Hand-over after the visit to the flight research group

They want a single-seat electric multirotor aircraft to study control and rotor wakes with a person on board. They will build it themselves, two a year, and fly it low over their own field. No type certificate is sought.

What they need:
- Pilot of 75 kg. Empty mass 70 kg.
- Three minutes of hover, landing with a fifth of the charge left. Their chargers are for lithium packs of 44.4 V.
- With propellers on, it must pass a doorway 2.5 m wide and stand in a bay 3.0 m long.
- The pilot steps in from the side, through a gap of at least 900 mm between the areas that the rotors sweep.
- If any one drive stops, the rest must allow an immediate landing.
- One electrical fault may cost one rotor at most, and never the control. The pilot must be able to stop all rotors at once, but not by accident.
- Touchdown at 0.4 m/s on flat, hard ground, taken as 3 g. They mostly land on damp grass, so nothing that turns may come within 150 mm of the ground.
- Their action camera rides behind the pilot. Its foot takes one M5 screw.

They fly on dry, calm days. After a hard landing they want to replace the damaged pieces in their own workshop.

Money: about 30,000 euros in materials and bought parts for each aircraft. There is no budget for tooling that only two aircraft a year would use.

The workshop's trade is light-alloy fabrication. It has one qualified aluminium welder, and no means of moulding composites.

**Design reasoning**

**What has to be lifted**

I size for a loaded weight of 1,530 N. That is 156 kg, so 81 kg is left for the empty aircraft, against the 70 asked. Eight motors of 2.53 kg, eight packs of 2.32 kg and eight controllers of 0.46 kg already make 42 kg. I keep the larger weight for all loads and report the excess. The landing legs bring the empty aircraft to about 82 kg; that is 0.6% more load, and the figures stand.

The other cases are a 3 g landing, which puts 3 × 75 × 9.81 = 2,207 N on the seat, and full thrust of 368 N from each rotor.

**Eight rotors in the room of four**

Four large rotors would hover on less power, but losing one leaves nothing to balance its opposite. Eight it is, and the doorway decides how they stand. With 762 mm propellers:
- A flat ring of eight is at least 2,600 mm wide, and the door is 2,500.
- Two rows of four are 3,048 mm long, and the bay is 3,000.
- A square with three a side fits, but closes the pilot's way in.

So I stack them in four coaxial pairs, with axes 1,800 mm apart lengthwise and 1,500 across. The discs cover 2,562 × 2,262 mm and leave 1,800 − 762 = 1,038 mm at each side for stepping in. The tips pass 144 mm outside the truss. With that distance kept, discs above about 880 mm would no longer pass the door. The price of stacking is that each lower rotor works in the wake of the upper one.

**Torque at each rotor**

Each propeller is driven directly by an outrunner rated at 10 N m, 15 at peak, up to 5,650 rpm. In the hover I estimate 8.6 N m at 4,490 rpm above and 8.1 N m at 4,800 rpm below. This is equal power, so all packs drain alike. Rated torque should lift 1.2 times the weight. With one drive out, the hardest-worked motors need about 10.6 N m: too much to fly on, and whether they bear it for a whole landing has to be tested.

An upper propeller pulls on the motor's 6001 bearing through the shaft's head and a circlip. A lower one pushes on the 6201.

The propellers are laminated beech, routed and balanced. Carbon would need a mould for each hand, for sixteen blanks a year. Four M5 bolts at 2.2 N m clamp each hub with 8.8 kN. At a friction of 0.25 and a mean radius of 18 mm they grip 40 N m. Conical washers keep over half of the clamp as the wood dries.

**A truss with a beam across each end**

Arms from one centre would run through the pilot, so the plan is an H: a truss 450 mm wide and 1,840 long, with a straight beam at each end.

The mass target and the tooling budget choose its material. A moulded shell is out. Steel tube 20 mm square with a 1 mm wall weighs 0.60 kg/m; 6061-T6 with a 2 mm wall weighs 0.39. I take the aluminium, sawn to mitres and welded in a flat jig. Welding drops its yield from about 240 to 110 MPa, so riveted gussets of 2 mm sheet carry load past the main joints.

Each beam is 60 × 40 × 2 tube. A pair at full thrust bends it with 736 N × 0.535 m = 394 N m. That is 61 MPa in the plain tube and 65 through the bolt holes. Welding it in would put the soft zone just there, so four M6 bolts hold it, through crush sleeves, with riveted gussets over the joint. A bent beam can be changed once these rivets are drilled out. Packers of 5 mm keep it off the weld beads.

Milled saddles straddle the beam and carry one motor above and one below. Each motor is screwed to its saddle from inside before the saddle goes on.

**Landing without springs**

Sprung legs would add mass and joints, so the skids are rigid: legs of 25 × 35 × 4 tube, round runners, and a brace from the truss to each leg. With a 3 mm wall and the feet free to slide, I estimate 36 MPa per g at the brace and up to 36 beside the welds. At 3 g that is 108 MPa. The brace therefore ends on a riveted shoe, which leaves the leg its full temper there. The leg roots are welded, where the alloy yields at 110, and would have almost nothing in hand. The legs, and the cross tubes that join their roots and share their bending, therefore have a 4 mm wall; the weakest section gains 16%, which brings this to about 93. The blade tips need tall legs. The braces meet them 300 mm from their roots, where by my estimate they push no harder than on legs 70 mm shorter. Forked brace ends straddle their lugs and load them in their own plane.

**Seat, belts and mast**

The pilot reclines in a seat folded from 2.5 mm 5052 sheet, bolted to three cross tubes. A mast of two legs and a stay holds the head rest, the shoulder belts' bar and the camera. A folded guard over the front packs is the step for getting in.

**One pack, one controller, one motor**

Two large batteries would be simpler, but one fault could stop four rotors. Instead each motor has its own 12-cell pack of 44.4 V and 8 Ah, with its own fuse and main switch. The packs stand four in a row, ahead of the seat and behind it, and are charged in their trays. Supply leads are 35 mm². Phase leads of 25 mm² are tied along the beams' inner faces, and signal cables along the lower rails.

The flight board holds two computers whose supplies share only ground, each with its own battery, sensors and stick channels. Either can drive all eight outputs. Four soft dampers carry board and housing, 170 g, at 17 Hz, or about 21 with the cables, far below the hover's 75. The board sits under a closed cover.

The pilot holds a console with two thumb sticks. Its stop button is 105 mm from either stick, in a cup whose rim stands 12 mm above it. Two poles must both close to stop the rotors, so a broken wire stops nothing.

**Building and mending it**

The side trusses are welded flat, then joined by the cross tubes; mast and skids follow. Gussets, trays and floor plates are riveted on, then beams, motors, controllers, computer, seat and console are fitted. Packs go in next and propellers last, after motor order, rotation, stop button and each computer have been tested. Sheet parts are laser cut, and the console and computer housings are printed in nylon. None of these needs a mould.

**Check against the brief**

- Pilot of 75 kg: to be tested. The loaded weight includes the pilot, but the lift of 1.2 times that weight is an estimate.
- Empty mass 70 kg: missed, at about 82. Packs for just three minutes would save under 4 kg; will the group accept 82, and what the changes below add?
- Three minutes of hover: to be tested. 8 × 44.4 V × 8 Ah × 0.8 = 2.27 kWh, and about 36.6 kW at 103 A a pack gives 3.7 minutes.
- 44.4 V packs: met for the eight flight packs. The two computers' 7.4 V packs need a small charger of their own.
- Door and bay: met, 2,262 mm wide and 2,562 long.
- Side gap: met, 1,038 mm against 900.
- One drive out: to be tested; 10.6 N m is within peak torque only.
- One electrical fault: missed. The separate packs and the two computers are there for it, and are to be tested, fault by fault, on the ground. But a burning pack can take its neighbours, 2 mm away, and reach the pilot: fireproof walls, and their mass, have to be worked out.
- Stopping all rotors: missed. If a stop wire breaks in flight, the button no longer stops them; the aircraft arms only after both computers have seen the button work. Each pole's wires must be doubled in a cable of their own, and both sets proved before flight, so that one cut cable or pulled plug leaves the button working. The sockets and the way for these cables, and how each set is proved alone, have to be worked out. With all wires whole, the button is still to be tested, and so is whether its cup prevents a press by accident.
- 3 g touchdown: to be tested. On flat ground I estimate about 93 MPa beside the welds, where the alloy yields at 110; a 3 mm wall would see 108. The seat's cross tubes are not in this estimate; their stress under the 2,207 N has to be worked out.
- Ground clearance: met when standing level, 265 mm under the front lower hub bolts. At 9° nose-down 160 mm is left, less what legs and blades give, which has to be worked out. A front blade tip is 289 mm up and 800 mm ahead of the feet; on legs 70 mm shorter it would come within 150 mm at about 5°. The strength for such a landing is missed: the front pair must bear it alone, and the runners need a stronger tube for one on a hump; both have to be worked out.
- Camera: met, on the mast cap with one M5 screw.
- Damp grass: to be tested.
- Repair in the workshop: met for braces, motors and propellers, which unbolt, and for beams, whose gusset rivets are drilled out first. Open for legs and runners: a bent one must be cut out and welded, and either the strength of a joint welded twice is shown or the legs must be made to bolt on.
- Cost: not costed. Stock tube, wooden propellers and printed housings serve it. Motors, packs and controllers must be priced against the 30,000 euros before release.

Weak spots, on which the group has yet to answer where no change is asked for here or above:
- A pair of motors rocks on its beam at an estimated 51 to 57 Hz. The rotors pass through this while spooling up on the ground, and a control input can slow one to it in flight, at about half its hover thrust. The shaking has to be measured, and the beams stiffened if it builds up.
- Standing with a hump under the middle of a runner puts about 82 MPa beside its welds, so a landing there would bend it.
- The skids would not pass a rotorcraft drop test.
- The step for getting in is about 570 mm high; shorter legs would lower it, and the blade tips with it.
- The rotors are unguarded, and there is no parachute. Screens on the truss must keep the pilot's feet and arms out of the discs; their mass, and their strength against a broken blade, have to be worked out.

The model that follows doesn't yet have the screens, the walls round the packs, the doubled stop wires, the stronger runners, or what the front legs may need for a nose-down landing. They must be in it before it is released; the mass waits for the group's answer.

design.py (build123d, millimetres) builds the pieces and their assembly, and ends with product, the parts list, where each made piece names the folder of its shop programs. Its other words: bodies: what moves as one, the first standing still; joins: how the copies of a body hold; joints: a tree, each at 0 in the pose drawn; order: each copy with the way it comes from, and how far; show: about six seconds of the product at work; carries: the load of its use; yearly: how many are made in a year; spec: the ratings, loads, sizes and flows of such a product; drives: what moves each axis; tools: tool points with their payload; balances: it walks, flies, swims or balances; harnesses: wires and cables with their ends, holds and runs, cut to length. Part 1 of 4:

FILE: design.py
"""Single-seat coaxial octocopter. The nose points to -x, the pilot's left is -y, the skids stand on z = 0."""

import functools
import math
from dataclasses import dataclass, field

from build123d import *


# ---------------------------------------------------------------- Rotor pattern and beams
ROTOR_X, ROTOR_Y = 900, 750
FRONT_Z, REAR_Z = 450, 590  # middles of the beams
BEAM_W, BEAM_H, BEAM_LENGTH = 40, 60, 1570
BEAM_WALL = 2  # a pair of motors rocks on it at 51 to 57 Hz, a quarter under the hover's 75; full thrust gives 61 MPa
PACKER_L, PACKER_T, BEAM_GAP = 46, 5, 2  # keep a beam off the weld beads of its posts and cross tubes
END_X = ROTOR_X + BEAM_W / 2
# end (-1 front), side (-1 left), deck (1 upper), angle of the blades
ROTOR_TABLE = [(-1, -1, 1, -42), (-1, -1, -1, 0), (-1, 1, 1, 5), (-1, 1, -1, 5), (1, -1, 1, 48), (1, -1, -1, 0), (1, 1, 1, 27), (1, 1, -1, 60)]

# ---------------------------------------------------------------- Truss; sections are (across, deep, wall), round ones have no depth
RAIL, TUBE, BOX, STAY_TUBE, BRACE_TUBE, ROUND = (20, 30, 2), (20, 20, 2), (30, 30, 2), (18, 18, 1.5), (15, 15, 2), (20, None, 2)
FRONT_LEG_TUBE, REAR_LEG_TUBE = (30, 30, 4), (30, 20, 4)  # take the spread of a pair of legs
HALF, RAIL_HALF = TUBE[0] / 2, RAIL[1] / 2
SIDE_Y = 215  # middle plane of each side truss
INNER_Y, OUTER_Y = SIDE_Y - HALF, SIDE_Y + HALF
TOP_Z, TOP_ANGLE = 582, 3.5  # top rail at x = 0
LOW_Z, LOW_ANGLE = 385, -1.5  # lower rail at x = 0
KNEE_X, TAIL_ANGLE = 580, 23.5  # where the tail rail starts to rise
END_POST_X = ROTOR_X - BEAM_W / 2 - PACKER_T - HALF
LEG_POST_X, STRUT_X, MAST_POST_X = -555, -335, 565
FRONT_DIAGONAL_RISE, FRONT_DIAGONAL_X = 25, -212
SEAT_DIAGONAL_X, REAR_DIAGONAL_X = (-158, 58), (102, 522)
DECK_DIAGONAL_X, TAIL_DIAGONAL_X = (265, 535), (595, 840)
NEAR_ROW, FAR_ROW = BEAM_H / 2 + BEAM_GAP + HALF, 77  # rivet rows of the end cross tubes, from the beam's middle
FOOT_TUBE_X, SEAT_TUBE_X, AVIONICS_TUBE_X, KNEE_TUBE_X = (-835, -715), (-85, 25), (STRUT_X, -170), -360
VENT = 3  # lets the air out of a tube that is welded shut

# ---------------------------------------------------------------- Mast
MAST_FOOT_X, MAST_TOP_X, MAST_TOP_HALF, MAST_TOP_Z = 560, 628, 35, 1100
MAST_EAR_X, MAST_EAR_W, MAST_EAR_H, MAST_EAR_R = 566, 60, 44, 26  # the mast gusset runs on up the mast's leg
STAY_TOP_X, STAY_TUBE_Z, HARNESS_BAR_Z = 662, 595, 845
CAP_T, CAP_W, CAP_END_X, CAP_TAB, CAP_BOLT_Y, CAP_BOLT_DOWN = 3, 84, 682, 58, 22, 40

# ---------------------------------------------------------------- Skids
# Unsprung, for grass. With the feet free to slide, each g puts under 36 MPa into a leg at its brace, where it is not welded (240 MPa), and up to 31 beside the welds (110 MPa).
LEG, RUNNER_TUBE = (25, 35, 4), (22, None, 4)
SKID_Y, LEG_TOP_Y = 548, 197
FRONT_FOOT_X, REAR_FOOT_X, REAR_LEG_X = -470, 490, 535
FRONT_BRACE_X, REAR_BRACE_X, BRACE_DOWN_LEG = -340, 522, 300
LUG_T, LUG_BASE, LUG_RISE, LUG_R, BRACE_END, LUG_NOTCH = 5, 28, 15, 9, 10, (16, 38)
FORK_W, FORK_DEPTH = LUG_T + 0.1, 30  # each end of a brace straddles its lug, and so loads it in its own plane; the slot is finished to the lug as measured
SHOE_SIZE, SHOE_WALL, SHOE_L = 30, 2.4, 56  # a channel that carries the lower lug; it is riveted along the leg's neutral axis
WEB_T, WEB_REACH, WEB_OUT, WEB_NIB, WEB_RELIEF = 2, 70, 8, 4, 5

# ---------------------------------------------------------------- Gussets and fasteners
GUSSET_T, GUSSET_EDGE, RIVET_PITCH = 2, 9, 18
BEAM_GUSSET_T, BEAM_GUSSET_R = 3, 8
BEAM_GUSSET = [(135, 92), (225, 92), (225, 62), (278, 12), (278, -26), (215, -52), (160, -52), (122, -30), (122, 14), (152, 36), (135, 62)]  # from the beam's middle
BEAM_GUSSET_TUBE_Y, BEAM_GUSSET_BEAM_Y, BEAM_BOLT_Z = (166, 188), (140, 258), 13
RIVET_D, RIVET_HOLE, RIVET_HEAD, RIVET_CROWN, RIVET_BULB, RIVET_MANDREL = 4, 4.1, 8.4, 1.7, 5.8, 2.45
CLEAR = {3: 3.4, 4: 4.5, 5: 5.5, 6: 6.6, 8: 9}
PITCH = {3: 0.5, 4: 0.7, 5: 0.8, 6: 1, 8: 1.25}
CAP_HEAD = {4: (7, 3), 5: (8.5, 4), 6: (10, 5), 8: (13, 6)}  # ISO 4762: head, key
BUTTON_HEAD = {3: (5.7, 1.65, 2), 4: (7.6, 2.2, 2.5), 5: (9.5, 2.75, 3), 6: (10.5, 3.3, 4)}  # ISO 7380: head, height, key
SUNK_HEAD = {5: (11.2, 3)}  # ISO 10642: head, key
LOCK_NUT = {5: (8, 4.7, 6.2), 6: (10, 5.2, 7), 8: (13, 6.8, 9.2)}  # ISO 7040: flats, hexagon, height
SLEEVE_D, SLEEVE_WALL, SLEEVE_PLAY = {6: 10, 8: 12}, 1.5, 0.2  # crush sleeves and bushes by bolt size
BRACE_PLUG, BRACE_PLUG_L = 10.8, 36  # square; closes each end of a brace and takes the squeeze of its bolt
TAPPING_D, TAPPING_HEAD, TAPPING_HEAD_H, TAPPING_PILOT = 2.9, 5.5, 2.4, 2.3

# ---------------------------------------------------------------- Motor saddle
SADDLE_W, SADDLE_H, SADDLE_WALL, SADDLE_L, SADDLE_PLAY, SADDLE_EYE = 50, 32, 5, 70, 0.1, 16  # the slot is finished to the beam as measured, plus this play
SADDLE_BOLT_Y, SADDLE_BOLT_DOWN = 22, 20  # from the motor's axis and from its seat

# ---------------------------------------------------------------- Outrunner, 24 slots and 28 magnets; heights from its seat
MOTOR_D, MOTOR_H, MOTOR_BASE_H, MOTOR_FLOOR, MOTOR_PCD, MOTOR_TAP = 108, 70, 14, 5, 40, 12
BEARING_TUBE_D, MOTOR_BOSS_D, SHAFT_D, SHAFT_HEAD_D, SHAFT_HEAD_H, SHAFT_PILOT, PILOT_PLAY, VENT_R = 40, 52, 12, 17, 3, 7, 0.04, 38
LOWER_BEARING, UPPER_BEARING = (28, 8, 17, 4), (32, 10, 18.4, 46)  # 6001 and 6201: outside, width, inner ring, height
STACK_Z, STACK_H, STACK_BORE, STACK_D, STACK_YOKE, TOOTH_W, POLE_W, POLE_T, SLOTS = 20, 30, 58, 94, 66, 4, 9.5, 2, 24
COIL_W, COIL_END, SINK_SLOTS = 8.2, 3.5, 18
MAGNETS, MAGNET_GAP, AIR_GAP, RING_BORE, RING_Z, BELL_Z, BELL_T, BELL_HUB_H = 28, 2, 0.6, 101, 15, 57, 5, 12
CIRCLIP_T, CIRCLIP_SLOT, CIRCLIP_GROOVE, CIRCLIP_D = 1, 1.1, 11.5, 16  # DIN 471 12 x 1
BOOT_R, BOOT_L, BOOT_W, PHASE_PITCH = 58, 16, 36, 11  # terminal block with three 8 mm sockets

# ---------------------------------------------------------------- Propeller, 30 x 15 inches
ADAPTER_D, ADAPTER_H, ADAPTER_GRIP, ADAPTER_COUNTERBORE, ADAPTER_TAP, ADAPTER_BORE, HUB_PCD = 40, 37, 20, 9, 14, 8, 26
SPIGOT_D, SPIGOT_H, SPIGOT_PLAY, LEAD_IN = 10, 12, 0.1, 0.5
HUB_H, HUB_FLANGE_D, HUB_FLANGE_T, CRUSH_T, CRUSH_BORE = 30, 52, 6, 5, 10.2
# The hub bolts are set to 2.2 N m: 8.8 kN in all, 5.5 MPa on the wood, and 40 N m of grip. Their spring washers keep over half of it as the wood dries.
HUB_SPRING_BORE, HUB_SPRING_D, HUB_SPRING_T, HUB_SPRING_H = 5.3, 11, 1.2, 2.9  # two DIN 6796 washers rim to rim, 3.1 high when free
TRIM_PCD = 42  # four M4 holes in the crush plate, for the weights that trim a rotor's balance on its motor
STATION, BLADE_POINTS = 25.4, 24
# at each station from the axis out: chord, thickness, blade angle, squareness (2 is an ellipse), share of aerofoil shape
BLADE = [(58, 35, 0, 6, 0), (56, 33, 0, 5.5, 0), (55, 28, 10, 3.6, 0.3), (58, 23, 14.5, 2.7, 0.7), (64, 19, 16.5, 2.4, 0.9), (68, 16, 18, 2.4, 1), (71, 13.5, 18, 2.4, 1), (71, 11.5, 17.5, 2.4, 1),
         (69, 10, 16.5, 2.4, 1), (66, 8.6, 15, 2.4, 1), (61, 7.4, 13.5, 2.4, 1), (55, 6.3, 12, 2.4, 1), (48, 5.3, 11, 2.4, 1), (40, 4.5, 10.5, 2.4, 1), (31, 3.8, 10, 2.4, 1), (18, 3.2, 9, 2.4, 1)]
BLADE_TAPER, BLADE_CAMBER, BLADE_DROP = 0.5, 0.035, 2  # thickness shifted to the leading edge; camber over chord; chord line under the hub's middle

# ---------------------------------------------------------------- Speed controllers
ESC_L, ESC_W, ESC_H, ESC_WALL, ESC_SIDE, ESC_FIN, ESC_FINS = 135, 77, 44, 2, 9, 8, 9
ESC_X, ESC_FRONT_Z, ESC_REAR_Z, ESC_TAIL_X, ESC_TAIL_LIFT = 730, (491, 443), 575, 738, 36
ESC_SCREWS, ESC_TAP = [(x, z) for x in (8, 54) for z in (-13, 5)], 7.5
ESC_LOUVRES = (-14, -7, 0)
ESC_PLATE_X = (731, 801)  # its rivet rows
ESC_POWER_PITCH, ESC_POWER_Z, ESC_SIGNAL_Z = 24, 4, -14

# ---------------------------------------------------------------- Flight packs
PACK_L, PACK_W, PACK_H, PACK_R, PACK_PITCH, PACKS_IN_ROW = 90, 96, 140, 7, 98, 4
PACK_ROW_X = (-450, 435)
SOCKET_L, SOCKET_W, SOCKET_H = 70, 54, 25  # takes an SB175 plug
FUSE_BOX, FUSE_Z = (16, 54, 20), 118  # takes a MIDI fuse
MAIN_SWITCH, MAIN_SWITCH_Z, MONITOR_Z, CHARGE_SOCKET, CHARGE_Z = (16, 54, 72), 68, 72, (3, 18, 10), 45
GRILLE_T, GRILLE_WINDOW, GRILLE_PITCH, GRILLE_ROWS = 2, (34, 54), (PACK_PITCH / 2, 66), 2
TRAY_T, TRAY_W, TRAY_H, TRAY_DROP, TRAY_RIVET_X, TRAY_CORNER, PAD_T = 2, 108, 24, 14, (-28, 0, 28), 7, 3
STRAP_W, STRAP_T, STRAP_Y, STRAP_SLOT = 16, 1.5, 38, 3

# ---------------------------------------------------------------- Seat and harness
SEAT_T, SEAT_HALF, SEAT_BEND_R, SEAT_Z, SEAT_HEEL_X = 2.5, 190, 5, 408, 72
SEAT_RAMP = [(-292, 580), (-240, 495), (-118, SEAT_Z)]  # underside, from the knees to the hips
BACK_ANGLE, BACK_LENGTH = 54, 845
WING_FROM, WING_TO, WING_W, WING_ANGLE, WING_R = 410, 600, 80, 50, 50  # along the back
NECK, HEAD_HALF, HEAD_R = 680, 118, 85
HEAD_HOLES = [(705, 0, 44), (705, 62, 44), (705, -62, 44), (760, 32, 44), (760, -32, 44), (765, 84, 28), (765, -84, 28), (805, 60, 22), (805, -60, 22)]  # along, across, diameter
BACK_HOLES = [(s, y, 60) for s in (110, 330, 430, 530) for y in (-110, 0, 110)]
BELT_SLOT_S, BELT_SLOT, GUIDE_GRIP = 632, (76, 28), 3
RIM_D, RIM_WALL, RIM_R, PLUG_DEPTH, PLUG_HEAD, PLUG_RIB = 16, 1.5, 50, 11, 3, 0.2
RIM_PATH = [(-297, 588), (-208, 770), (35, 592), (140, 600), (282, 730)]
TRIM_HALF, TRIM_GRIP, TRIM_WALL = 180, 10, 3  # rubber edging on head rest and wings
HEAD_TRIM_FROM, WING_TRIM_FROM = (620, 48), 12
SIDE_HOLES = [(-190, 682, 56), (-228, 632, 32), (-120, 640, 56), (-180, 602, 56), (-58, 605, 34)]
SEAT_BOLT_Y, SPACER_D, SPACER_H, BACK_TUBE_S = 140, 20, 12, 240
SEAT_CUSHION_T, CUSHION_T, CUSHION_HALF, CUSHION_R, CUSHION_HOLE, BACK_CUSHION = 25, 10, 170, 25, 25, (30, 590)  # slow-recovery impact foam
BELT_T, BELT_W, BELT_TAIL_W, BELT_Y, BELT_R, BELT_LAP = 2, 75, 50, 80, 60, 20
SHOULDER_PATH = [(442, 922), (335, 958), (195, 865)]  # from the seat's slot over the chest
BUCKLE_AT, BUCKLE_ANGLE, BUCKLE_SIZE, BUCKLE_H, LAP_HIP, LAP_DROP = (15, 0, 670), 40, 70, 20, 110, 35
ANCHOR_X, ANCHOR_T, ANCHOR_L = 78, 3, 72

# ---------------------------------------------------------------- Foot well
FOOT_PLATE_HALF, FOOT_RIVET_Y, FOOT_HOLE, FOOT_HOLE_Y = 140, 131, 30, (-100, -50, 0, 50, 100)
GUARD_X, GUARD_MARGIN, GUARD_BOLT_Y, GUARD_NOTCH, GUARD_TAB = -585, 8, 80, 32, (80, 46)
APRON_X, APRON_HALF, APRON_TIE = -700, 125, (75, 105)  # tie: down the apron, across

# ---------------------------------------------------------------- Hand control
CONSOLE_AT, CONSOLE_TILT = (-166, 0, 704), 26  # where the pilot's hands hold it
CONSOLE_L, CONSOLE_W, CONSOLE_H, CONSOLE_R, CONSOLE_WALL, CONSOLE_POST, PANEL_T = 150, 170, 46, 16, 3, 9, 2
STICK_AT, STOP_AT, LAMP_AT, DISPLAY_X = (46, 54), (-44, 0), (-44, 54), 7  # on the panel; the stop is 105 from either stick
STICK_D, STICK_BALL, STICK_H, STICK_THROW, PANEL_PLAY, PANEL_NUT_H, BUSH_FLAT = 22, 14, 32, 25, 0.2, 4, 1  # a flat keys each bush in its D-shaped hole
SWITCH_D, SWITCH_STEM, SWITCH_COLLAR, SWITCH_WELL, SWITCH_DEPTH, STOP_HEAD, STOP_TRAVEL = 16, 10, 4, 8, 26, 30, 4
SHROUD_D, SHROUD_H, SHROUD_WALL, SHROUD_FLOOR = 57, 34, 3, 2  # its rim stands 12 above the stop button
DISPLAY_SIZE, DISPLAY_GLASS, DISPLAY_HOLES, DISPLAY_TAP = (36, 84, 14), (24, 64), (28, 76), 6
GLAND_Y, GLAND_D, GLAND_THREAD, GLAND_FLATS, GLAND_CAP, GLAND_H, GLAND_BORE = 25, 16, 8, 19, 21.2, 25, 6.8  # M16 x 1.5
EYE_D, EYE_BORE, EYE_W, EYE_OUT, EYE_Z = 12, 4, 10, 7, 36
LINK_SIZE, LINK_WIRE, LANYARD_W, ADJUSTER_EYE = (16, 34, 4), 1.6, 25, (19, 6.5)

# ---------------------------------------------------------------- Avionics
DECK_HALF, DECK_RIVET_Y, DECK_WINDOW, KEY_Y, KEY_Z, KEY_TAB = 190, 105, 60, 196, 45, 32
COMPUTER_X, BOARD_L, BOARD_W, BOARD_T, BOARD_R, BOARD_HOLE, BOARD_INSET = -240, 110, 124, 1.6, 3, 3.2, 4.5
CASE_WALL, CASE_PLAY, CASE_H, CASE_BOSS, CASE_EAVES, BOARD_Z, CASE_EAR = 2, 0.5, 27, 7, 3, 10, (46, 73)
DAMPER_D, DAMPER_H, DAMPER_NECK, DAMPER_LIP = 12, 10, 7, (9, 2)  # four of 0.5 N/mm carry the 170 g computer at 17 Hz, about 21 with its cables
# The board is two flight computers, lanes A and B. Sockets: way out, place along that edge, and nets
LANES, LANE_Y, DRIVE_PORT_X, RADIO_PORT_Y = "AB", 22, (32, 16), 46
PORTS = {f"J{n}": ((0, side), end * DRIVE_PORT_X[deck < 0], [f"PWM{n}", "GND", f"TLM{n}", f"MAIN{n}", "GND", f"CELLS{n}"]) for n, (end, side, deck, _) in enumerate(ROTOR_TABLE, 1)}
for k, (lane, side, shown) in enumerate(zip(LANES, (-1, 1), (["AUX_A", "WARN", "AUX_A", "ARMED"], ["AUX_B", "GND", "SHOW_TX", "SHOW_RX"]))):
    PORTS[f"J{9 + k}"] = (0, side), 0, [f"BAT_{lane}", "GND"]
    PORTS[f"J{11 + k}"] = (1, 0), side * LANE_Y, [f"KEY_{lane}", f"ON_{lane}"]
    PORTS[f"J{13 + k}"] = (-1, 0), side * LANE_Y, [f"HALL_{lane}", "GND", f"YAW_{lane}", f"LIFT_{lane}", f"HALL_{lane}", "GND", f"ROLL_{lane}", f"PITCH_{lane}", f"STOP_{lane}", "GND", *shown]
PORTS["J15"] = (-1, 0), RADIO_PORT_Y, ["RADIO", "TX", "RX", "GND"]
PORT_NETS, PACK_PORTS = {reference: nets for reference, (_, _, nets) in PORTS.items()}, ("J9", "J10")
GH_PITCH, GH_WINDOW, XH_WINDOW = 1.25, (6, 7), (11, 8)  # room for a JST GH plug beside its pins, and for a JST XH plug: width, height above the board
CELL_SIZE, CELL_Y, CELL_R = (35, 70, 18), 150, 4  # avionics packs
RADIO_SIZE, RADIO_TIE_Y, AERIAL_Y, AERIAL_D, AERIAL_H = (14, 130, 28), 50, 40, 10, 80
CAMERA_FINGER = (12, 5, 23)  # stands in the fork of its foot
CAMERA_SIZE, CAMERA_X, CAMERA_LIFT, CAMERA_SCREW_X, CAMERA_FOOT_T = (38, 62, 58), 645, 34, -48, 5

# ---------------------------------------------------------------- Wiring
TIE_W, RADIO_TIE_W, TIE_T, TIE_HEAD, BEAM_TIE_Y = 4.8, 9, 1.3, (8, 8, 5.6), (305, 450, 595)
PHASE_BUNDLE, PHASE_WINDOW_X = 18.6, 830  # three leads of 25 mm2
PHASE_Z = (BEAM_H - PHASE_BUNDLE) / 2  # they run along both edges of a beam's inner face
LOOM_Y, LOOM_RISE = 201, 15  # signal cables lie on the inner edge of the rails
FRONT_TIE_X, REAR_TIE_X, DIAGONAL_TIE_X, RADIO_TIE_X = (-378, -505), (-115, -15, 175, 275, 370), (313, 459), (-440, -595, -700, -835)
LEG_TIE_Y, STRUT_TIE_Z, DECK_TIE, DECK_RADIO_TIE_X, TIE_HOLE, TIE_HOLE_PITCH = 194, 460, (45, 135), -75, 6, 14


# ================================================================ Layout
X, Y, Z = Vector(1, 0, 0), Vector(0, 1, 0), Vector(0, 0, 1)
BASE = (Align.CENTER, Align.CENTER, Align.MIN)
HANG = (Align.CENTER, Align.CENTER, Align.MAX)
SIDES = (-1, 1)


def slant(angle):
    """The direction that rises aft by this angle."""
    return Vector(math.cos(math.radians(angle)), 0, math.sin(math.radians(angle)))


def at_y(point, y):
    return Vector(point.X, y, point.Z)


def across(v):
    return at_y(v, -v.Y)


def opposite(plane):
    """The right-hand place of a piece that is mirrored, or symmetric, about its own YZ plane."""
    return Plane(across(plane.origin), -across(plane.x_dir), across(plane.z_dir))


def pair(plane):
    """The left and right places of a flat plate, which is simply turned over."""
    return [plane, Plane(across(plane.origin), across(plane.x_dir), -across(plane.z_dir))]


def both(planes):
    return [*planes, *map(opposite, planes)]


def head(point, out):
    """The place of a fastener whose head bears at this point."""
    return Plane(point, z_dir=out)


def nuts(heads, grip):
    return [head(p.origin - p.z_dir * grip, -p.z_dir) for p in heads]


def shifted(plane, x=0, y=0, z=0, turn=0):
    return Plane(plane.location * Location((x, y, z), (0, 0, turn)))


def bolt_circle(diameter, start=45):
    return [(diameter / 2 * math.cos(math.radians(a)), diameter / 2 * math.sin(math.radians(a))) for a in range(start, start + 360, 90)]


def corners(length, width):
    return [(i * length / 2, j * width / 2) for i in SIDES for j in SIDES]


@dataclass(eq=False)
class Member:
    """A straight tube between two points. cuts are the normals of the faces that its ends butt against."""

    start: Vector
    end: Vector
    section: tuple
    side: Vector
    cuts: tuple = (None, None)
    holes: list = field(default_factory=list)
    sleeves: list = field(default_factory=list)

    def __post_init__(self):
        self.length = (self.end - self.start).length
        self.axis = (self.end - self.start).normalized()
        self.plane = Plane(self.start, self.side - self.axis * self.side.dot(self.axis), self.axis)

    def at(self, distance):
        """A point of the centre line, from the start, or from the end if negative."""
        return (self.start if distance >= 0 else self.end) + self.axis * distance

    def where(self, way, value):
        """The point of the centre line that has this x, y or z."""
        return self.start + self.axis * ((value - self.start.dot(way)) / self.axis.dot(way))

    def own(self, direction):
        return Vector(direction.dot(self.plane.x_dir), direction.dot(self.plane.y_dir), direction.dot(self.axis))

    def drill(self, point, out, diameter, through=False):
        """A hole in the wall that faces out, in line with a point inside. Gives the hole's mouth."""
        way = self.own(out)
        size = self.section[0] if abs(way.X) > 0.5 else self.section[1] or self.section[0]
        mouth = point + out * (size / 2 - (point - self.start).dot(out))
        self.holes.append((self.own(mouth - self.start), -way, diameter, size + 3 if through else self.section[2] + 4))
        return mouth

    def rivet(self, point, out, sheet):
        return head(self.drill(point, out, RIVET_HOLE) + out * sheet, out)

    def pin(self, point, out, size):
        return head(self.drill(point, out, CLEAR[size], through=True), out)

    def bolt(self, point, out, size, stack=0):
        """A bolt in a sleeve, which passes the near wall and stands on the inside of the far one."""
        self.drill(point, -out, CLEAR[size])
        self.sleeves.append(head(self.drill(point, out, SLEEVE_D[size] + SLEEVE_PLAY), out))
        return self.sleeves[-1].offset(stack)


def rail_line(x0, z0, angle):
    """Points along a rail of the left truss: on its centre line, or on a face so far above it."""
    way = slant(angle)
    return lambda x, above=0: Vector(x, -SIDE_Y, z0 + ((x - x0) * way.Z + above) / way.X)


def cross_tube(x, z, section=TUBE, angle=0):
    return Member(Vector(x, -INNER_Y, z), Vector(x, INNER_Y, z), section, slant(angle))


# Left side truss; the right one is its mirror image
top, low = rail_line(0, TOP_Z, TOP_ANGLE), rail_line(0, LOW_Z, LOW_ANGLE)
tail = rail_line(KNEE_X, low(KNEE_X).Z, TAIL_ANGLE)
TOP_UP, LOW_UP, TAIL_UP, KNEE_MITRE = slant(TOP_ANGLE + 90), slant(LOW_ANGLE + 90), slant(TAIL_ANGLE + 90), slant((LOW_ANGLE + TAIL_ANGLE) / 2)
TOP_RAIL = Member(top(-END_X), top(END_X), RAIL, Y, (X, X))
LOWER_RAIL = Member(low(-END_X), low(KNEE_X), TUBE, Y, (X, KNEE_MITRE))
TAIL_RAIL = Member(tail(KNEE_X), tail(END_X), TUBE, Y, (KNEE_MITRE, X))
NOSE_POST, LEG_POST, MAST_POST = (Member(low(x, HALF), top(x, -RAIL_HALF), TUBE, Y, (LOW_UP, TOP_UP)) for x in (-END_POST_X, LEG_POST_X, MAST_POST_X))
TAIL_POST = Member(tail(END_POST_X, HALF), top(END_POST_X, -RAIL_HALF), TUBE, Y, (TAIL_UP, TOP_UP))
FRONT_DIAGONAL = Member(low(LEG_POST_X + HALF, FRONT_DIAGONAL_RISE), top(FRONT_DIAGONAL_X, -RAIL_HALF), TUBE, Y, (X, TOP_UP))
SEAT_DIAGONAL = Member(top(SEAT_DIAGONAL_X[0], -RAIL_HALF), low(SEAT_DIAGONAL_X[1], HALF), TUBE, Y, (TOP_UP, LOW_UP))
REAR_DIAGONAL = Member(low(REAR_DIAGONAL_X[0], HALF), top(REAR_DIAGONAL_X[1], -RAIL_HALF), TUBE, Y, (LOW_UP, TOP_UP))
STRUT = Member(low(STRUT_X, HALF), FRONT_DIAGONAL.where(X, STRUT_X) - Z * (HALF / FRONT_DIAGONAL.axis.X), TUBE, Y, (LOW_UP, FRONT_DIAGONAL.plane.y_dir))

# Tubes between the sides
BACK = Plane((SEAT_HEEL_X, 0, SEAT_Z), slant(BACK_ANGLE), slant(BACK_ANGLE + 90))  # rear face of the seat's back
NOSE_TUBE = cross_tube(-END_X + RAIL_HALF, FRONT_Z + FAR_ROW, BOX)
CHIN_TUBE = cross_tube(-END_X + HALF, FRONT_Z - NEAR_ROW)
TAIL_TUBE = cross_tube(END_X - RAIL_HALF, REAR_Z + BEAM_H / 2 + BEAM_GAP + RAIL_HALF, BOX)
KEEL_TUBE = cross_tube(END_X - HALF, REAR_Z - FAR_ROW, angle=180)  # the chin tube, turned round
STAY_CROSS = cross_tube(END_POST_X, STAY_TUBE_Z)
MAST_CROSS = cross_tube(MAST_POST_X, top(MAST_POST_X).Z, angle=TOP_ANGLE)
LEG_TUBES = [cross_tube(x, low(x, section[1] / 2 - HALF).Z, section, LOW_ANGLE) for x, section in ((LEG_POST_X, FRONT_LEG_TUBE), (REAR_LEG_X, REAR_LEG_TUBE))]
KNEE_TUBE = cross_tube(KNEE_TUBE_X, top(KNEE_TUBE_X, RAIL_HALF - HALF).Z, angle=TOP_ANGLE)  # takes the push of the front braces, and carries the pack guard
PLAIN_TUBES = [MAST_CROSS, STAY_CROSS]
FOOT_TUBES = [cross_tube(x, low(sum(FOOT_TUBE_X) / 2).Z) for x in FOOT_TUBE_X]
DECK_TUBES = [cross_tube(x, low(sum(AVIONICS_TUBE_X) / 2).Z) for x in AVIONICS_TUBE_X]
SEAT_TUBES = [cross_tube(x, SEAT_Z - SPACER_H - HALF) for x in SEAT_TUBE_X]
BACK_TUBE_AT = BACK.from_local_coords((BACK_TUBE_S, 0, -HALF))
BACK_TUBE = cross_tube(BACK_TUBE_AT.X, BACK_TUBE_AT.Z, angle=BACK_ANGLE)
DECK_DIAGONAL = Member(at_y(top(DECK_DIAGONAL_X[0]), -INNER_Y), at_y(top(DECK_DIAGONAL_X[1]), INNER_Y), TUBE, TOP_UP, (Y, Y))
TAIL_DIAGONAL = Member(at_y(top(TAIL_DIAGONAL_X[0]), INNER_Y), at_y(top(TAIL_DIAGONAL_X[1]), -INNER_Y), TUBE, TOP_UP, (Y, Y))

# Mast
MAST_FOOT, MAST_TOP = at_y(top(MAST_FOOT_X, RAIL_HALF), -OUTER_Y), Vector(MAST_TOP_X, -MAST_TOP_HALF, MAST_TOP_Z)  # on the leg's outer face
MAST_IN = (MAST_TOP - MAST_FOOT).cross(slant(TOP_ANGLE)).normalized()
MAST_LEG = Member(MAST_FOOT + Y * (HALF / MAST_IN.Y), MAST_TOP + Y * (HALF / MAST_IN.Y), RAIL, MAST_IN, (TOP_UP, Z))
MAST_STAY = Member(Vector(END_POST_X, 0, STAY_TUBE_Z + HALF), Vector(STAY_TOP_X, 0, MAST_TOP_Z), STAY_TUBE, Y, (Z, Z))
BAR_END = MAST_LEG.where(Z, HARNESS_BAR_Z) + Y * (HALF / MAST_LEG.plane.x_dir.Y)
HARNESS_BAR = Member(BAR_END, across(BAR_END), ROUND, X, (MAST_LEG.plane.x_dir, across(MAST_LEG.plane.x_dir)))
CAP_S = (MAST_TOP_Z + CAP_T - SEAT_Z) / BACK.x_dir.Z  # where the cap's top meets the plane of the seat's back
CAP = Plane(BACK.from_local_coords((CAP_S, 0, 0)), X, Z)
CAMERA = Plane((CAMERA_X, 0, MAST_TOP_Z + CAP_T), X, Z)
CAMERA_SCREW = shifted(CAMERA, CAMERA_SCREW_X, 0, CAMERA_FOOT_T)


# Left skid
def skid_leg(top_x, foot_x):
    """Its upper face lies in line with the lower rail; the foot is cut level with the runner's underside."""
    start, foot = at_y(low(top_x, -HALF), -LEG_TOP_Y), Vector(foot_x, -SKID_Y, RUNNER_TUBE[0] / 2)
    return Member(start, start + (foot - start) * (start.Z / (start.Z - foot.Z)), LEG, slant(LOW_ANGLE), (LOW_UP, Z))


def runner_end(leg, way):
    return leg.where(Z, RUNNER_TUBE[0] / 2) + X * (way * LEG[0] / 2 / leg.plane.x_dir.X)


def knee_web(leg, along, face, depth, offset):
    """Place of a web under the floor that runs along a tube and down one face of a leg, and the leg's direction in its plane."""
    normal = along.cross(leg.axis).normalized()
    lean = [WEB_T / 2 * abs(normal.dot(n)) for n in (LOW_UP, face)]
    origin = leg.start + offset
    origin += leg.axis * ((-lean[0] - offset.dot(LOW_UP)) / leg.axis.dot(LOW_UP))
    origin += along * ((depth + lean[1] - offset.dot(face)) / along.dot(face))
    plane = Plane(origin, along, normal)
    return plane, Vector(leg.axis.dot(plane.x_dir), leg.axis.dot(plane.y_dir))


def shoe_on(leg):
    """The middle of the shoe's back; y points into the leg."""
    return Plane(leg.at(BRACE_DOWN_LEG) + leg.plane.y_dir * (LEG[1] / 2 + SHOE_WALL), -leg.plane.x_dir, leg.axis)


def leg_brace(root, leg):
    """A brace from the truss's outer face to the shoe on a leg, its two lugs and its two bolts."""
    seats = [(root, -Y), (shoe_on(leg).origin, leg.plane.y_dir)]
    eyes = [point + up * LUG_RISE for point, up in seats]
    axis = (eyes[1] - eyes[0]).normalized()
    side = axis.cross(seats[0][1] + seats[1][1]).normalized()
    lugs = []
    for eye, (point, up) in zip(eyes, seats):
        rise = (up - side * up.dot(side)).normalized()
        lugs.append(Plane(eye - rise * ((LUG_RISE - LUG_T / 2 * abs(up.dot(side))) / rise.dot(up)), rise.cross(side), side))
    pins = [lug.from_local_coords((0, LUG_RISE)) for lug in lugs]
    axis = (pins[1] - pins[0]).normalized()
    brace = Member(pins[0] - axis * BRACE_END, pins[1] + axis * BRACE_END, BRACE_TUBE, side)
    return brace, lugs, [brace.pin(pin, side, 6) for pin in pins]


FRONT_LEG, REAR_LEG = skid_leg(LEG_POST_X, FRONT_FOOT_X), skid_leg(REAR_LEG_X, REAR_FOOT_X)
RUNNER = Member(runner_end(FRONT_LEG, 1), runner_end(REAR_LEG, -1), RUNNER_TUBE, Y, (FRONT_LEG.plane.x_dir, REAR_LEG.plane.x_dir))
FRONT_RAIL_WEB, REAR_RAIL_WEB = (knee_web(leg, -slant(LOW_ANGLE), -leg.plane.x_dir, LEG[0] / 2, leg.plane.y_dir * WEB_OUT) for leg in (FRONT_LEG, REAR_LEG))
FRONT_CROSS_WEB, REAR_CROSS_WEB = (knee_web(leg, Y, -leg.plane.y_dir, LEG[1] / 2, Vector()) for leg in (FRONT_LEG, REAR_LEG))
FRONT_BRACE, FRONT_LUGS, FRONT_PINS = leg_brace(at_y(top(FRONT_BRACE_X), -OUTER_Y), FRONT_LEG)
REAR_BRACE, REAR_LUGS, REAR_PINS = leg_brace(at_y(top(REAR_BRACE_X), -OUTER_Y), REAR_LEG)
LUGS, BRACE_BOLTS = both(FRONT_LUGS + REAR_LUGS), both(FRONT_PINS + REAR_PINS)
BRACE_PLUGS = both([place for brace in (FRONT_BRACE, REAR_BRACE) for place in (brace.plane, Plane(brace.end, brace.plane.x_dir, -brace.axis))])
SHOES, SHOE_HOLES = both([shoe_on(FRONT_LEG), shoe_on(REAR_LEG)]), [(SHOE_WALL + LEG[1] / 2, k * RIVET_PITCH) for k in (-1, 0, 1)]
SHOE_RIVETS = both([leg.rivet(leg.at(BRACE_DOWN_LEG + z), leg.plane.x_dir * k, (SHOE_SIZE - LEG[0]) / 2) for leg in (FRONT_LEG, REAR_LEG) for k in SIDES for _, z in SHOE_HOLES])


# Gussets on the outer face of the truss
class Gusset:
    """A plate round its rivets, which are given as (member, points of its centre line)."""

    def __init__(self, *rows):
        self.rivets = [member.rivet(point, -Y, GUSSET_T) for member, points in rows for point in points]
        self.plane = Plane(self.rivets[0].origin + Y * GUSSET_T / 2, X, -Y)


def rail_row(rail, x, *steps):
    return rail, [rail.where(X, x + step) for step in steps]


def end_row(member, first):
    return member, [member.at(first), member.at(first + math.copysign(RIVET_PITCH, first))]


NOSE_GUSSET = Gusset(rail_row(TOP_RAIL, -END_POST_X, -38, 4), (NOSE_POST, [NOSE_POST.at(-16)]))
LEG_GUSSET = Gusset(rail_row(LOWER_RAIL, LEG_POST_X, -28, 0, 32), (LEG_POST, [LEG_POST.at(26)]), end_row(FRONT_DIAGONAL, 13))
APEX_GUSSET = Gusset(rail_row(TOP_RAIL, FRONT_DIAGONAL_X, -40, 18, 76), end_row(FRONT_DIAGONAL, -28), end_row(SEAT_DIAGONAL, 16))
SEAT_GUSSET = Gusset(rail_row(LOWER_RAIL, ANCHOR_X, -42, 32, 64), end_row(SEAT_DIAGONAL, -18), end_row(REAR_DIAGONAL, 28))
MAST_GUSSET = Gusset(rail_row(TOP_RAIL, MAST_POST_X, -62, -15, 25), end_row(MAST_POST, -16), end_row(REAR_DIAGONAL, -24))
KNEE_GUSSET = Gusset(rail_row(LOWER_RAIL, MAST_POST_X, -85, -45), end_row(MAST_POST, 26), end_row(TAIL_RAIL, 16))
TAIL_GUSSET = Gusset(rail_row(TAIL_RAIL, END_POST_X, -20, 40), (TAIL_POST, [TAIL_POST.at(26)]))
FRONT_PLATE = Gusset(rail_row(TOP_RAIL, 0, *(-x for x in ESC_PLATE_X)), rail_row(LOWER_RAIL, 0, *(-x for x in ESC_PLATE_X)))
REAR_PLATE = Gusset(rail_row(TOP_RAIL, 0, *ESC_PLATE_X), rail_row(TAIL_RAIL, 0, *ESC_PLATE_X))
GUSSET_RIVETS = [rivet for g in (NOSE_GUSSET, LEG_GUSSET, APEX_GUSSET, SEAT_GUSSET, MAST_GUSSET, KNEE_GUSSET, TAIL_GUSSET, FRONT_PLATE, REAR_PLATE) for rivet in g.rivets]
MAST_RIVETS = [MAST_LEG.rivet(point, -MAST_IN, GUSSET_T) for point in end_row(MAST_LEG, 12)[1]]

# Beams. Each end frame has z outward and y toward its far cross tube, so the rear one is the front one upside down.
END_FRAMES = [Plane((-END_X, 0, FRONT_Z), -Y, -X), Plane((END_X, 0, REAR_Z), -Y, X)]
BEAMS = [Member(Vector(end * ROTOR_X, -BEAM_LENGTH / 2, z), Vector(end * ROTOR_X, BEAM_LENGTH / 2, z), (BEAM_W, BEAM_H, BEAM_WALL), X * end) for end, z in zip(SIDES, (FRONT_Z, REAR_Z))]
BEAM_GUSSETS = [place for frame in END_FRAMES for place in pair(frame.offset(BEAM_GUSSET_T / 2))]
PACKERS = [shifted(frame, side * SIDE_Y, 0, -BEAM_W - PACKER_T / 2) for frame in END_FRAMES for side in SIDES]
BEAM_TIES = [Plane(at_y(beam.start, side * y), beam.plane.x_dir, Z) for beam in BEAMS for side in SIDES for y in BEAM_TIE_Y]
BEAM_BOLTS, BEAM_RIVETS = [], []
for frame, beam, post, near, far in zip(END_FRAMES, BEAMS, (NOSE_POST, TAIL_POST), (CHIN_TUBE, TAIL_TUBE), (NOSE_TUBE, KEEL_TUBE)):
    for side in SIDES:
        post.bolt(frame.from_local_coords((SIDE_Y, side * BEAM_BOLT_Z)), frame.z_dir, 6)
        BEAM_BOLTS += [beam.bolt(frame.from_local_coords((side * SIDE_Y, k * BEAM_BOLT_Z)), frame.z_dir, 6, BEAM_GUSSET_T) for k in SIDES]
        BEAM_RIVETS += [beam.rivet(frame.from_local_coords((side * y, k * BEAM_BOLT_Z)), frame.z_dir, BEAM_GUSSET_T) for y in BEAM_GUSSET_BEAM_Y for k in SIDES]
        BEAM_RIVETS += [tube.rivet(frame.from_local_coords((side * y, row)), frame.z_dir, BEAM_GUSSET_T) for tube, row in ((near, -NEAR_ROW), (far, FAR_ROW)) for y in BEAM_GUSSET_TUBE_Y]

# Battery trays; x points to the nearer beam
TRAYS = [Plane(at_y(low(x), 0) - Z * TRAY_DROP, X * end, Z) for end, x in zip(SIDES, PACK_ROW_X)]
TRAY_RIVETS = [LOWER_RAIL.rivet(low(x) + X * step, Y, TRAY_T) for x in PACK_ROW_X for step in TRAY_RIVET_X]
GRILLES = [Plane(tray.from_local_coords((-PACK_L / 2, 0, TRAY_T + PAD_T + PACK_H / 2)), Y, -tray.x_dir) for tray in TRAYS]  # on the ends of the packs that face the seat


class Rotor:
    """One of the eight drives: pack, speed controller, motor and propeller."""

    def __init__(self, number, end, side, deck, angle):
        self.number, self.end, self.side, self.deck = number, end, side, deck
        station, flank, level = ("front", "rear")[end > 0], ("left", "right")[side > 0], ("lower", "upper")[deck > 0]
        self.corner, self.berth, self.name = f"{station} {flank}", f"{station} {level}", f"{station} {flank} {level}"
        self.hand = -end * side * deck  # 1 turns anticlockwise, seen from above
        self.beam = BEAMS[end > 0]
        self.saddle = Plane(at_y(self.beam.start, side * ROTOR_Y) + Z * deck * (BEAM_H / 2 + SADDLE_WALL), X, Z * deck)
        self.stator = Plane(self.saddle.origin, -Y * side, Z * deck)  # the sockets face inboard
        self.bell = Plane(self.saddle.origin, X.rotate(Axis.Z, angle), Z * deck)
        self.adapter = self.bell.offset(MOTOR_H)
        self.crush_plate = self.adapter.offset(ADAPTER_H + HUB_H)
        self.propeller = Plane(self.adapter.offset(ADAPTER_H + HUB_H / 2).origin, self.bell.x_dir, Z)
        self.bolts = [self.beam.bolt(self.saddle.from_local_coords((0, k * SADDLE_BOLT_Y, -SADDLE_BOLT_DOWN)), X * end, 6, SADDLE_WALL) for k in SIDES]
        self.pack = shifted(TRAYS[end > 0], y=end * side * PACK_PITCH * (1 + deck / 2), z=TRAY_T + PAD_T)
        y = side * (OUTER_Y - ESC_W / 2)
        if end > 0 and deck < 0:
            self.esc = Plane(at_y(tail(ESC_TAIL_X, ESC_TAIL_LIFT), y), slant(TAIL_ANGLE), TAIL_UP)
        else:  # the front pair stand floor to floor, so that the fins of both are in the open
            self.esc = Plane((end * ESC_X, y, ESC_REAR_Z if end > 0 else ESC_FRONT_Z[deck < 0]), X * end, Z * deck)
        self.esc_screws = [head(at_y(self.esc.from_local_coords((x, 0, z)), side * (OUTER_Y + GUSSET_T)), Y * side) for x, z in ESC_SCREWS]


ROTORS = [Rotor(number, *row) for number, row in enumerate(ROTOR_TABLE, 1)]
SADDLE_BOLTS = [bolt for r in ROTORS for bolt in r.bolts]
ESC_SCREW_HEADS = [screw for r in ROTORS for screw in r.esc_screws]
MOTOR_SCREWS = [head(r.saddle.from_local_coords((x, y, -SADDLE_WALL)), -r.saddle.z_dir) for r in ROTORS for x, y in bolt_circle(MOTOR_PCD)]
ADAPTER_SCREWS = [shifted(r.adapter, x, y, ADAPTER_GRIP) for r in ROTORS for x, y in bolt_circle(HUB_PCD, 0)]
HUB_SPRINGS = [shifted(r.crush_plate, x, y, CRUSH_T) for r in ROTORS for x, y in bolt_circle(HUB_PCD)]
HUB_BOLTS = [spring.offset(HUB_SPRING_H) for spring in HUB_SPRINGS]

# Seat and harness
SEAT = Plane(BACK.origin, X, Z)
SEAT_SIDE = Plane(at_y(BACK.origin, -SEAT_HALF - SEAT_T / 2), X, -Y)
LIP, RAMP_KNEE = (Vector(x, 0, z) for x, z in SEAT_RAMP[:2])
SEAT_LIP = Plane(LIP, RAMP_KNEE - LIP, (RAMP_KNEE - LIP).cross(Y))
RIM_PLUGS = both([head((x, SEAT_SIDE.origin.Y, z), (x - u, 0, z - w)) for (x, z), (u, w) in (RIM_PATH[:2], RIM_PATH[:-3:-1])])
WING_BEND = SEAT_HALF + SEAT_T + (SEAT_BEND_R + SEAT_T) * math.tan(math.radians(WING_ANGLE / 2))
BACK_MIDDLE = BACK.offset(SEAT_T / 2)
WING = Plane(BACK.location * Location((0, WING_BEND, 0), (WING_ANGLE, 0, 0))).offset(SEAT_T / 2)  # the right one
BELT_GUIDES = [shifted(BACK_MIDDLE, BELT_SLOT_S, side * BELT_Y, turn=90) for side in SIDES]
SEAT_BOLTS = [tube.bolt(at_y(tube.start, side * SEAT_BOLT_Y), Z, 6, SPACER_H + SEAT_T) for tube in SEAT_TUBES for side in SIDES]
BACK_BOLTS = [BACK_TUBE.bolt(at_y(BACK_TUBE.start, side * SEAT_BOLT_Y), BACK.z_dir, 6, SEAT_T) for side in SIDES]
HEAD_BOLTS = [shifted(BACK, CAP_S - CAP_BOLT_DOWN, side * CAP_BOLT_Y, SEAT_T) for side in SIDES]
ANCHOR_BOLTS = both([LOWER_RAIL.bolt(low(ANCHOR_X), -Y, 8, GUSSET_T)])
LAP = Plane(at_y(low(ANCHOR_X), 0), Y, Vector(BUCKLE_AT) - at_y(low(ANCHOR_X), 0))  # z runs from the anchors to the buckle
LAP_RISE = (Vector(BUCKLE_AT) - LAP.origin).length
ANCHORS = both([shifted(LAP, -INNER_Y + ANCHOR_T / 2)])
BUCKLE = Plane(BUCKLE_AT, slant(BUCKLE_ANGLE), slant(BUCKLE_ANGLE + 90)).offset(-BUCKLE_H / 2)
CHEST = [Vector(x, 0, z) for x, z in SHOULDER_PATH[1:3]]
ADJUSTERS = [Plane(at_y(CHEST[0] * 0.3 + CHEST[1] * 0.7, side * BELT_Y), Y, (CHEST[0] - CHEST[1]).cross(Y)) for side in SIDES]

# Heel plate, pack guard, hand control and avionics
FOOT_PLATE, DECK = (Plane(at_y((a.start + b.start) / 2, 0) + Z * HALF, X, Z) for a, b in (FOOT_TUBES, DECK_TUBES))
FOOT_RIVETS = [tube.rivet(at_y(tube.start, side * FOOT_RIVET_Y), Z, GUSSET_T) for tube in FOOT_TUBES for side in SIDES]
DECK_RIVETS = [tube.rivet(at_y(tube.start, side * DECK_RIVET_Y), Z, GUSSET_T) for tube in DECK_TUBES for side in SIDES]
RIVETS = both(GUSSET_RIVETS + MAST_RIVETS + TRAY_RIVETS) + FOOT_RIVETS + DECK_RIVETS
DECK_TOP = DECK.origin.Z + GUSSET_T
GUARD = Plane(at_y(top(GUARD_X, RAIL_HALF), 0), slant(TOP_ANGLE), TOP_UP)  # its underside, where the apron folds down
APRON_FOOT = Vector(APRON_X, 0, FOOT_PLATE.origin.Z + GUSSET_T)
APRON = Plane(GUARD.origin, GUARD.origin - APRON_FOOT, (GUARD.origin - APRON_FOOT).cross(Y))
APRON_TIES = [shifted(APRON, -APRON_TIE[0], side * APRON_TIE[1], turn=side * 45) for side in SIDES]  # x lies across the cable
GUARD_L = GUARD.to_local_coords(KNEE_TUBE.start).X + HALF
TAB_TIES = [Plane(GUARD.from_local_coords((GUARD_L + GUARD_MARGIN + GUSSET_T, side * LANE_Y, HALF - GUARD_TAB[1])), Y, GUARD.x_dir) for side in SIDES]
APRON_BOLTS = [FOOT_TUBES[1].bolt(at_y(FOOT_TUBES[1].start, side * GUARD_BOLT_Y), Z, 6, 2 * GUSSET_T) for side in SIDES]
GUARD_BOLTS = [KNEE_TUBE.bolt(at_y(KNEE_TUBE.start, side * GUARD_BOLT_Y), TOP_UP, 6, GUSSET_T) for side in SIDES]
FRAME_BOLTS = BACK_BOLTS + APRON_BOLTS + GUARD_BOLTS
CONSOLE = Plane(CONSOLE_AT, slant(-CONSOLE_TILT), slant(90 - CONSOLE_TILT))
EYES = [CONSOLE.from_local_coords((CONSOLE_L / 2 + EYE_OUT, 0, EYE_Z)), ADJUSTERS[0].from_local_coords((0, *ADJUSTER_EYE))]
LINKS = [shifted(Plane(a, at_y(b - a, 0), (b - a).cross(Y)), (LINK_SIZE[0] + EYE_BORE - LINK_WIRE) / 2) for a, b in (EYES, EYES[::-1])]
PANEL = CONSOLE.offset(CONSOLE_H + PANEL_T)  # its top face
PANEL_POSTS = corners(CONSOLE_L - 2 * CONSOLE_POST, CONSOLE_W - 2 * CONSOLE_POST)
PANEL_SCREWS = [shifted(PANEL, x, y) for x, y in PANEL_POSTS]
STICKS = [shifted(PANEL, STICK_AT[0], side * STICK_AT[1]) for side in SIDES]
SHROUD, DISPLAY = shifted(PANEL, *STOP_AT), shifted(PANEL, DISPLAY_X, 0, -PANEL_T)
STOP, KEY = SHROUD.offset(SHROUD_FLOOR), Plane((COMPUTER_X, KEY_Y, DECK.origin.Z + KEY_Z), Z, Y)
LAMPS = [shifted(PANEL, LAMP_AT[0], side * LAMP_AT[1]) for side in SIDES]
DISPLAY_SCREWS = [shifted(DISPLAY, x, y, PANEL_T) for x, y in corners(*DISPLAY_HOLES)]
GLANDS = [head(CONSOLE.from_local_coords((STOP_AT[0], side * GLAND_Y)), -CONSOLE.z_dir) for side in SIDES]
COMPUTER = Plane((COMPUTER_X, 0, DECK_TOP + DAMPER_H), X, Z)
CASE_L, CASE_W = (size + 2 * (CASE_PLAY + CASE_WALL) for size in (BOARD_L, BOARD_W))
CASE_EARS = corners(2 * CASE_EAR[0], 2 * CASE_EAR[1])
BOARD_HOLES = corners(BOARD_L - 2 * BOARD_INSET, BOARD_W - 2 * BOARD_INSET)
CASE_SCREWS = [shifted(COMPUTER, x, y, CASE_H + CASE_WALL) for x, y in BOARD_HOLES]
DAMPERS = [shifted(COMPUTER, x, y, -DAMPER_H / 2) for x, y in CASE_EARS]
CELLS = [Plane((COMPUTER_X, side * CELL_Y, DECK_TOP + PAD_T), X, Z) for side in SIDES]
DECK_TIES = {(end, side): Vector(COMPUTER_X + end * DECK_TIE[0], side * DECK_TIE[1], DECK_TOP) for end in SIDES for side in SIDES}
DECK_TIES["radio"] = Vector(COMPUTER_X + DECK_RADIO_TIE_X, DECK_TIE[1], DECK_TOP)
RADIO = Plane(at_y(NOSE_TUBE.start, 0) + X * RAIL_HALF, X, Z)

SLEEVES = [place for beam in BEAMS for place in beam.sleeves]

BUSHED = {"Left nose post-1": NOSE_POST.sleeves, "Right nose post-1": [*map(opposite, NOSE_POST.sleeves)], "Left tail post-1": TAIL_POST.sleeves, "Right tail post-1": [*map(opposite, TAIL_POST.sleeves)],
          "Seat tube-1": SEAT_TUBES[0].sleeves, "Seat tube-2": SEAT_TUBES[1].sleeves, "Seat tube-3": BACK_TUBE.sleeves, "Apron tube-1": FOOT_TUBES[1].sleeves, "Knee tube-1": KNEE_TUBE.sleeves}
FRAME_BUSHES, ANCHOR_BUSHES = [place for places in BUSHED.values() for place in places], both(LOWER_RAIL.sleeves)
M6_SETS = {"beam": nuts(BEAM_BOLTS, BEAM_GUSSET_T + BEAM_W + PACKER_T + TUBE[0]), "saddle": nuts(SADDLE_BOLTS, SADDLE_W), "brace": nuts(BRACE_BOLTS, BRACE_TUBE[0]),
           "guard": nuts(APRON_BOLTS, 2 * GUSSET_T + TUBE[0]) + nuts(GUARD_BOLTS, GUSSET_T + TUBE[0]),
           "seat": nuts(SEAT_BOLTS, SEAT_T + SPACER_H + TUBE[0]) + nuts(BACK_BOLTS, SEAT_T + TUBE[0]), "head rest": nuts(HEAD_BOLTS, SEAT_T + CAP_T)}

for member in (STRUT, *LEG_TUBES, *PLAIN_TUBES, DECK_DIAGONAL, TAIL_DIAGONAL, MAST_LEG, MAST_STAY, HARNESS_BAR, RUNNER):
    member.drill(member.at(member.length / 4), member.plane.y_dir, VENT)


# ================================================================ Shared features
def sawn(member):
    width, depth, wall = member.section
    spare = 2 * (depth or width)
    with BuildPart() as tube:
        with BuildSketch(Plane.XY.offset(-spare)):
            if depth:
                Rectangle(width, depth)
                Rectangle(width - 2 * wall, depth - 2 * wall, mode=Mode.SUBTRACT)
            else:
                Circle(width / 2)
                Circle(width / 2 - wall, mode=Mode.SUBTRACT)
        extrude(amount=member.length + 2 * spare)
        for z, cut, keep in zip((0, member.length), member.cuts, (Keep.TOP, Keep.BOTTOM)):
            normal = Z if cut is None else member.own(cut)
            split(bisect_by=Plane((0, 0, z), z_dir=normal * math.copysign(1, normal.Z)), keep=keep)
        for mouth, way, diameter, deep in member.holes:
            with Locations(Plane(mouth, z_dir=way)):
                Cylinder(diameter / 2, deep, align=BASE, mode=Mode.SUBTRACT)
    return tube.part


def forked(blank, *ends):
    """Slotted for a lug at these places along z."""
    with BuildPart() as fork:
        add(blank)
        with BuildSketch(Plane.XZ):
            with Locations(*[(0, z) for z in ends]):
                SlotOverall(2 * FORK_DEPTH, FORK_W, rotation=90)
        extrude(amount=BRACE_TUBE[1], both=True, mode=Mode.SUBTRACT)
    return fork.part


def parallel(path, distance):
    """The path moved to its left."""
    points = [Vector(p) for p in path]
    left = [Z.cross(b - a).normalized() for a, b in zip(points, points[1:])]
    return [p + (m + n) * (distance / (1 + m.dot(n))) for p, m, n in zip(points, left[:1] + left, left + left[-1:])]


def outline(points, radii=0):
    """A polygon with rounded corners: one radius for all, or one for each."""
    points = [Vector(p) for p in points]
    radii = radii if isinstance(radii, list) else [radii] * len(points)
    turning = sum(a.cross(b).Z for a, b in zip(points, points[1:] + points[:1]))
    with BuildSketch() as shape:
        Polygon(*(points if turning > 0 else points[::-1]), align=None)
        for point, radius in zip(points, radii):
            if radius:
                fillet(shape.vertices().sort_by_distance(point)[0], radius)
    return shape.sketch


def bend_radii(path, left, right):
    """A radius for each point of a path, by the way that it turns there."""
    points = [Vector(p) for p in path]
    return [0, *(left if (b - a).cross(c - b).Z > 0 else right for a, b, c in zip(points, points[1:], points[2:])), 0]


def strip(path, thickness, radius):
    """The section of a bent sheet or strap that lies to the left of a path; radius is inside each bend."""
    radii = bend_radii(path, radius + thickness, radius) + bend_radii(path, radius, radius + thickness)[::-1]
    return outline([*path, *parallel(path, thickness)[::-1]], radii)


def hull(points):
    chain = []
    for run in (sorted(points), sorted(points, reverse=True)):
        half = []
        for point in map(Vector, run):
            while len(half) > 1 and (half[-1] - half[-2]).cross(point - half[-1]).Z < 1:
                half.pop()
            half.append(point)
        chain += half[:-1]
    return chain


def plate(shape, thickness, holes=()):
    """A flat piece about z = 0; holes are (x, y, diameter)."""
    with BuildPart() as flat:
        extrude(shape, thickness / 2, both=True)
        for x, y, diameter in holes:
            with Locations((x, y)):
                Hole(diameter / 2)
    return flat.part


def sized(points, diameter):
    return [(x, y, diameter) for x, y in points]


def seen_from(plane, heads):
    return [tuple(plane.to_local_coords(p.origin))[:2] for p in heads]


def gusset_plate(gusset, bolts=(), size=None):
    spots = seen_from(gusset.plane, gusset.rivets)
    with BuildSketch() as shape:
        Polygon(*hull(spots), align=None)
        offset(amount=GUSSET_EDGE)
    return plate(shape.sketch, GUSSET_T, sized(spots, RIVET_HOLE) + sized(seen_from(gusset.plane, bolts), CLEAR.get(size)))


def web_plate(web):
    down = web[1]
    nib = Z.cross(down) * -WEB_NIB
    points = [X * WEB_RELIEF, X * WEB_REACH, X * WEB_REACH + Y * WEB_NIB, down * WEB_REACH + nib, down * WEB_REACH, down * WEB_RELIEF]
    return plate(outline(points), WEB_T)


def turned(profile):
    """A solid of revolution from (radius, z) points."""
    with BuildPart() as part:
        revolve(Plane.XZ * outline(profile), Axis.Z)
    return part.part


def ring(bore, outside, z0, z1):
    return turned([(bore / 2, z0), (outside / 2, z0), (outside / 2, z1), (bore / 2, z1)])


def sleeve(size, length):
    return ring(SLEEVE_D[size] - 2 * SLEEVE_WALL, SLEEVE_D[size], -length, 0)


def loop(shape, thickness, width, plane=Plane.XZ):
    """A strap or tie drawn tight round a section."""
    with BuildPart() as band:
        with BuildSketch(plane):
            add(shape)
            offset(amount=thickness)
            add(shape, mode=Mode.SUBTRACT)
        extrude(amount=width / 2, both=True)
    return band.part


# ================================================================ Truss, mast and skids
def make_left_top_rail():
    return sawn(TOP_RAIL)


def make_right_top_rail():
    return mirror(make_left_top_rail(), Plane.YZ)


def make_left_lower_rail():
    return sawn(LOWER_RAIL)


def make_right_lower_rail():
    return mirror(make_left_lower_rail(), Plane.YZ)


def make_left_tail_rail():
    return sawn(TAIL_RAIL)


def make_right_tail_rail():
    return mirror(make_left_tail_rail(), Plane.YZ)


def make_left_nose_post():
    return sawn(NOSE_POST)


def make_right_nose_post():
    return mirror(make_left_nose_post(), Plane.YZ)


def make_left_leg_post():
    return sawn(LEG_POST)


def make_right_leg_post():
    return mirror(make_left_leg_post(), Plane.YZ)


def make_left_mast_post():
    return sawn(MAST_POST)


def make_right_mast_post():
    return mirror(make_left_mast_post(), Plane.YZ)


def make_left_tail_post():
    return sawn(TAIL_POST)


def make_right_tail_post():
    return mirror(make_left_tail_post(), Plane.YZ)


def make_left_front_diagonal():
    return sawn(FRONT_DIAGONAL)


def make_right_front_diagonal():
    return mirror(make_left_front_diagonal(), Plane.YZ)


def make_left_seat_diagonal():
    return sawn(SEAT_DIAGONAL)


def make_right_seat_diagonal():
    return mirror(make_left_seat_diagonal(), Plane.YZ)


def make_left_rear_diagonal():
    return sawn(REAR_DIAGONAL)


def make_right_rear_diagonal():
    return mirror(make_left_rear_diagonal(), Plane.YZ)


def make_left_mast_leg():
    return sawn(MAST_LEG)


def make_right_mast_leg():
    return mirror(make_left_mast_leg(), Plane.YZ)


def make_left_front_leg():
    return sawn(FRONT_LEG)


def make_right_front_leg():
    return mirror(make_left_front_leg(), Plane.YZ)


def make_left_rear_leg():
    return sawn(REAR_LEG)
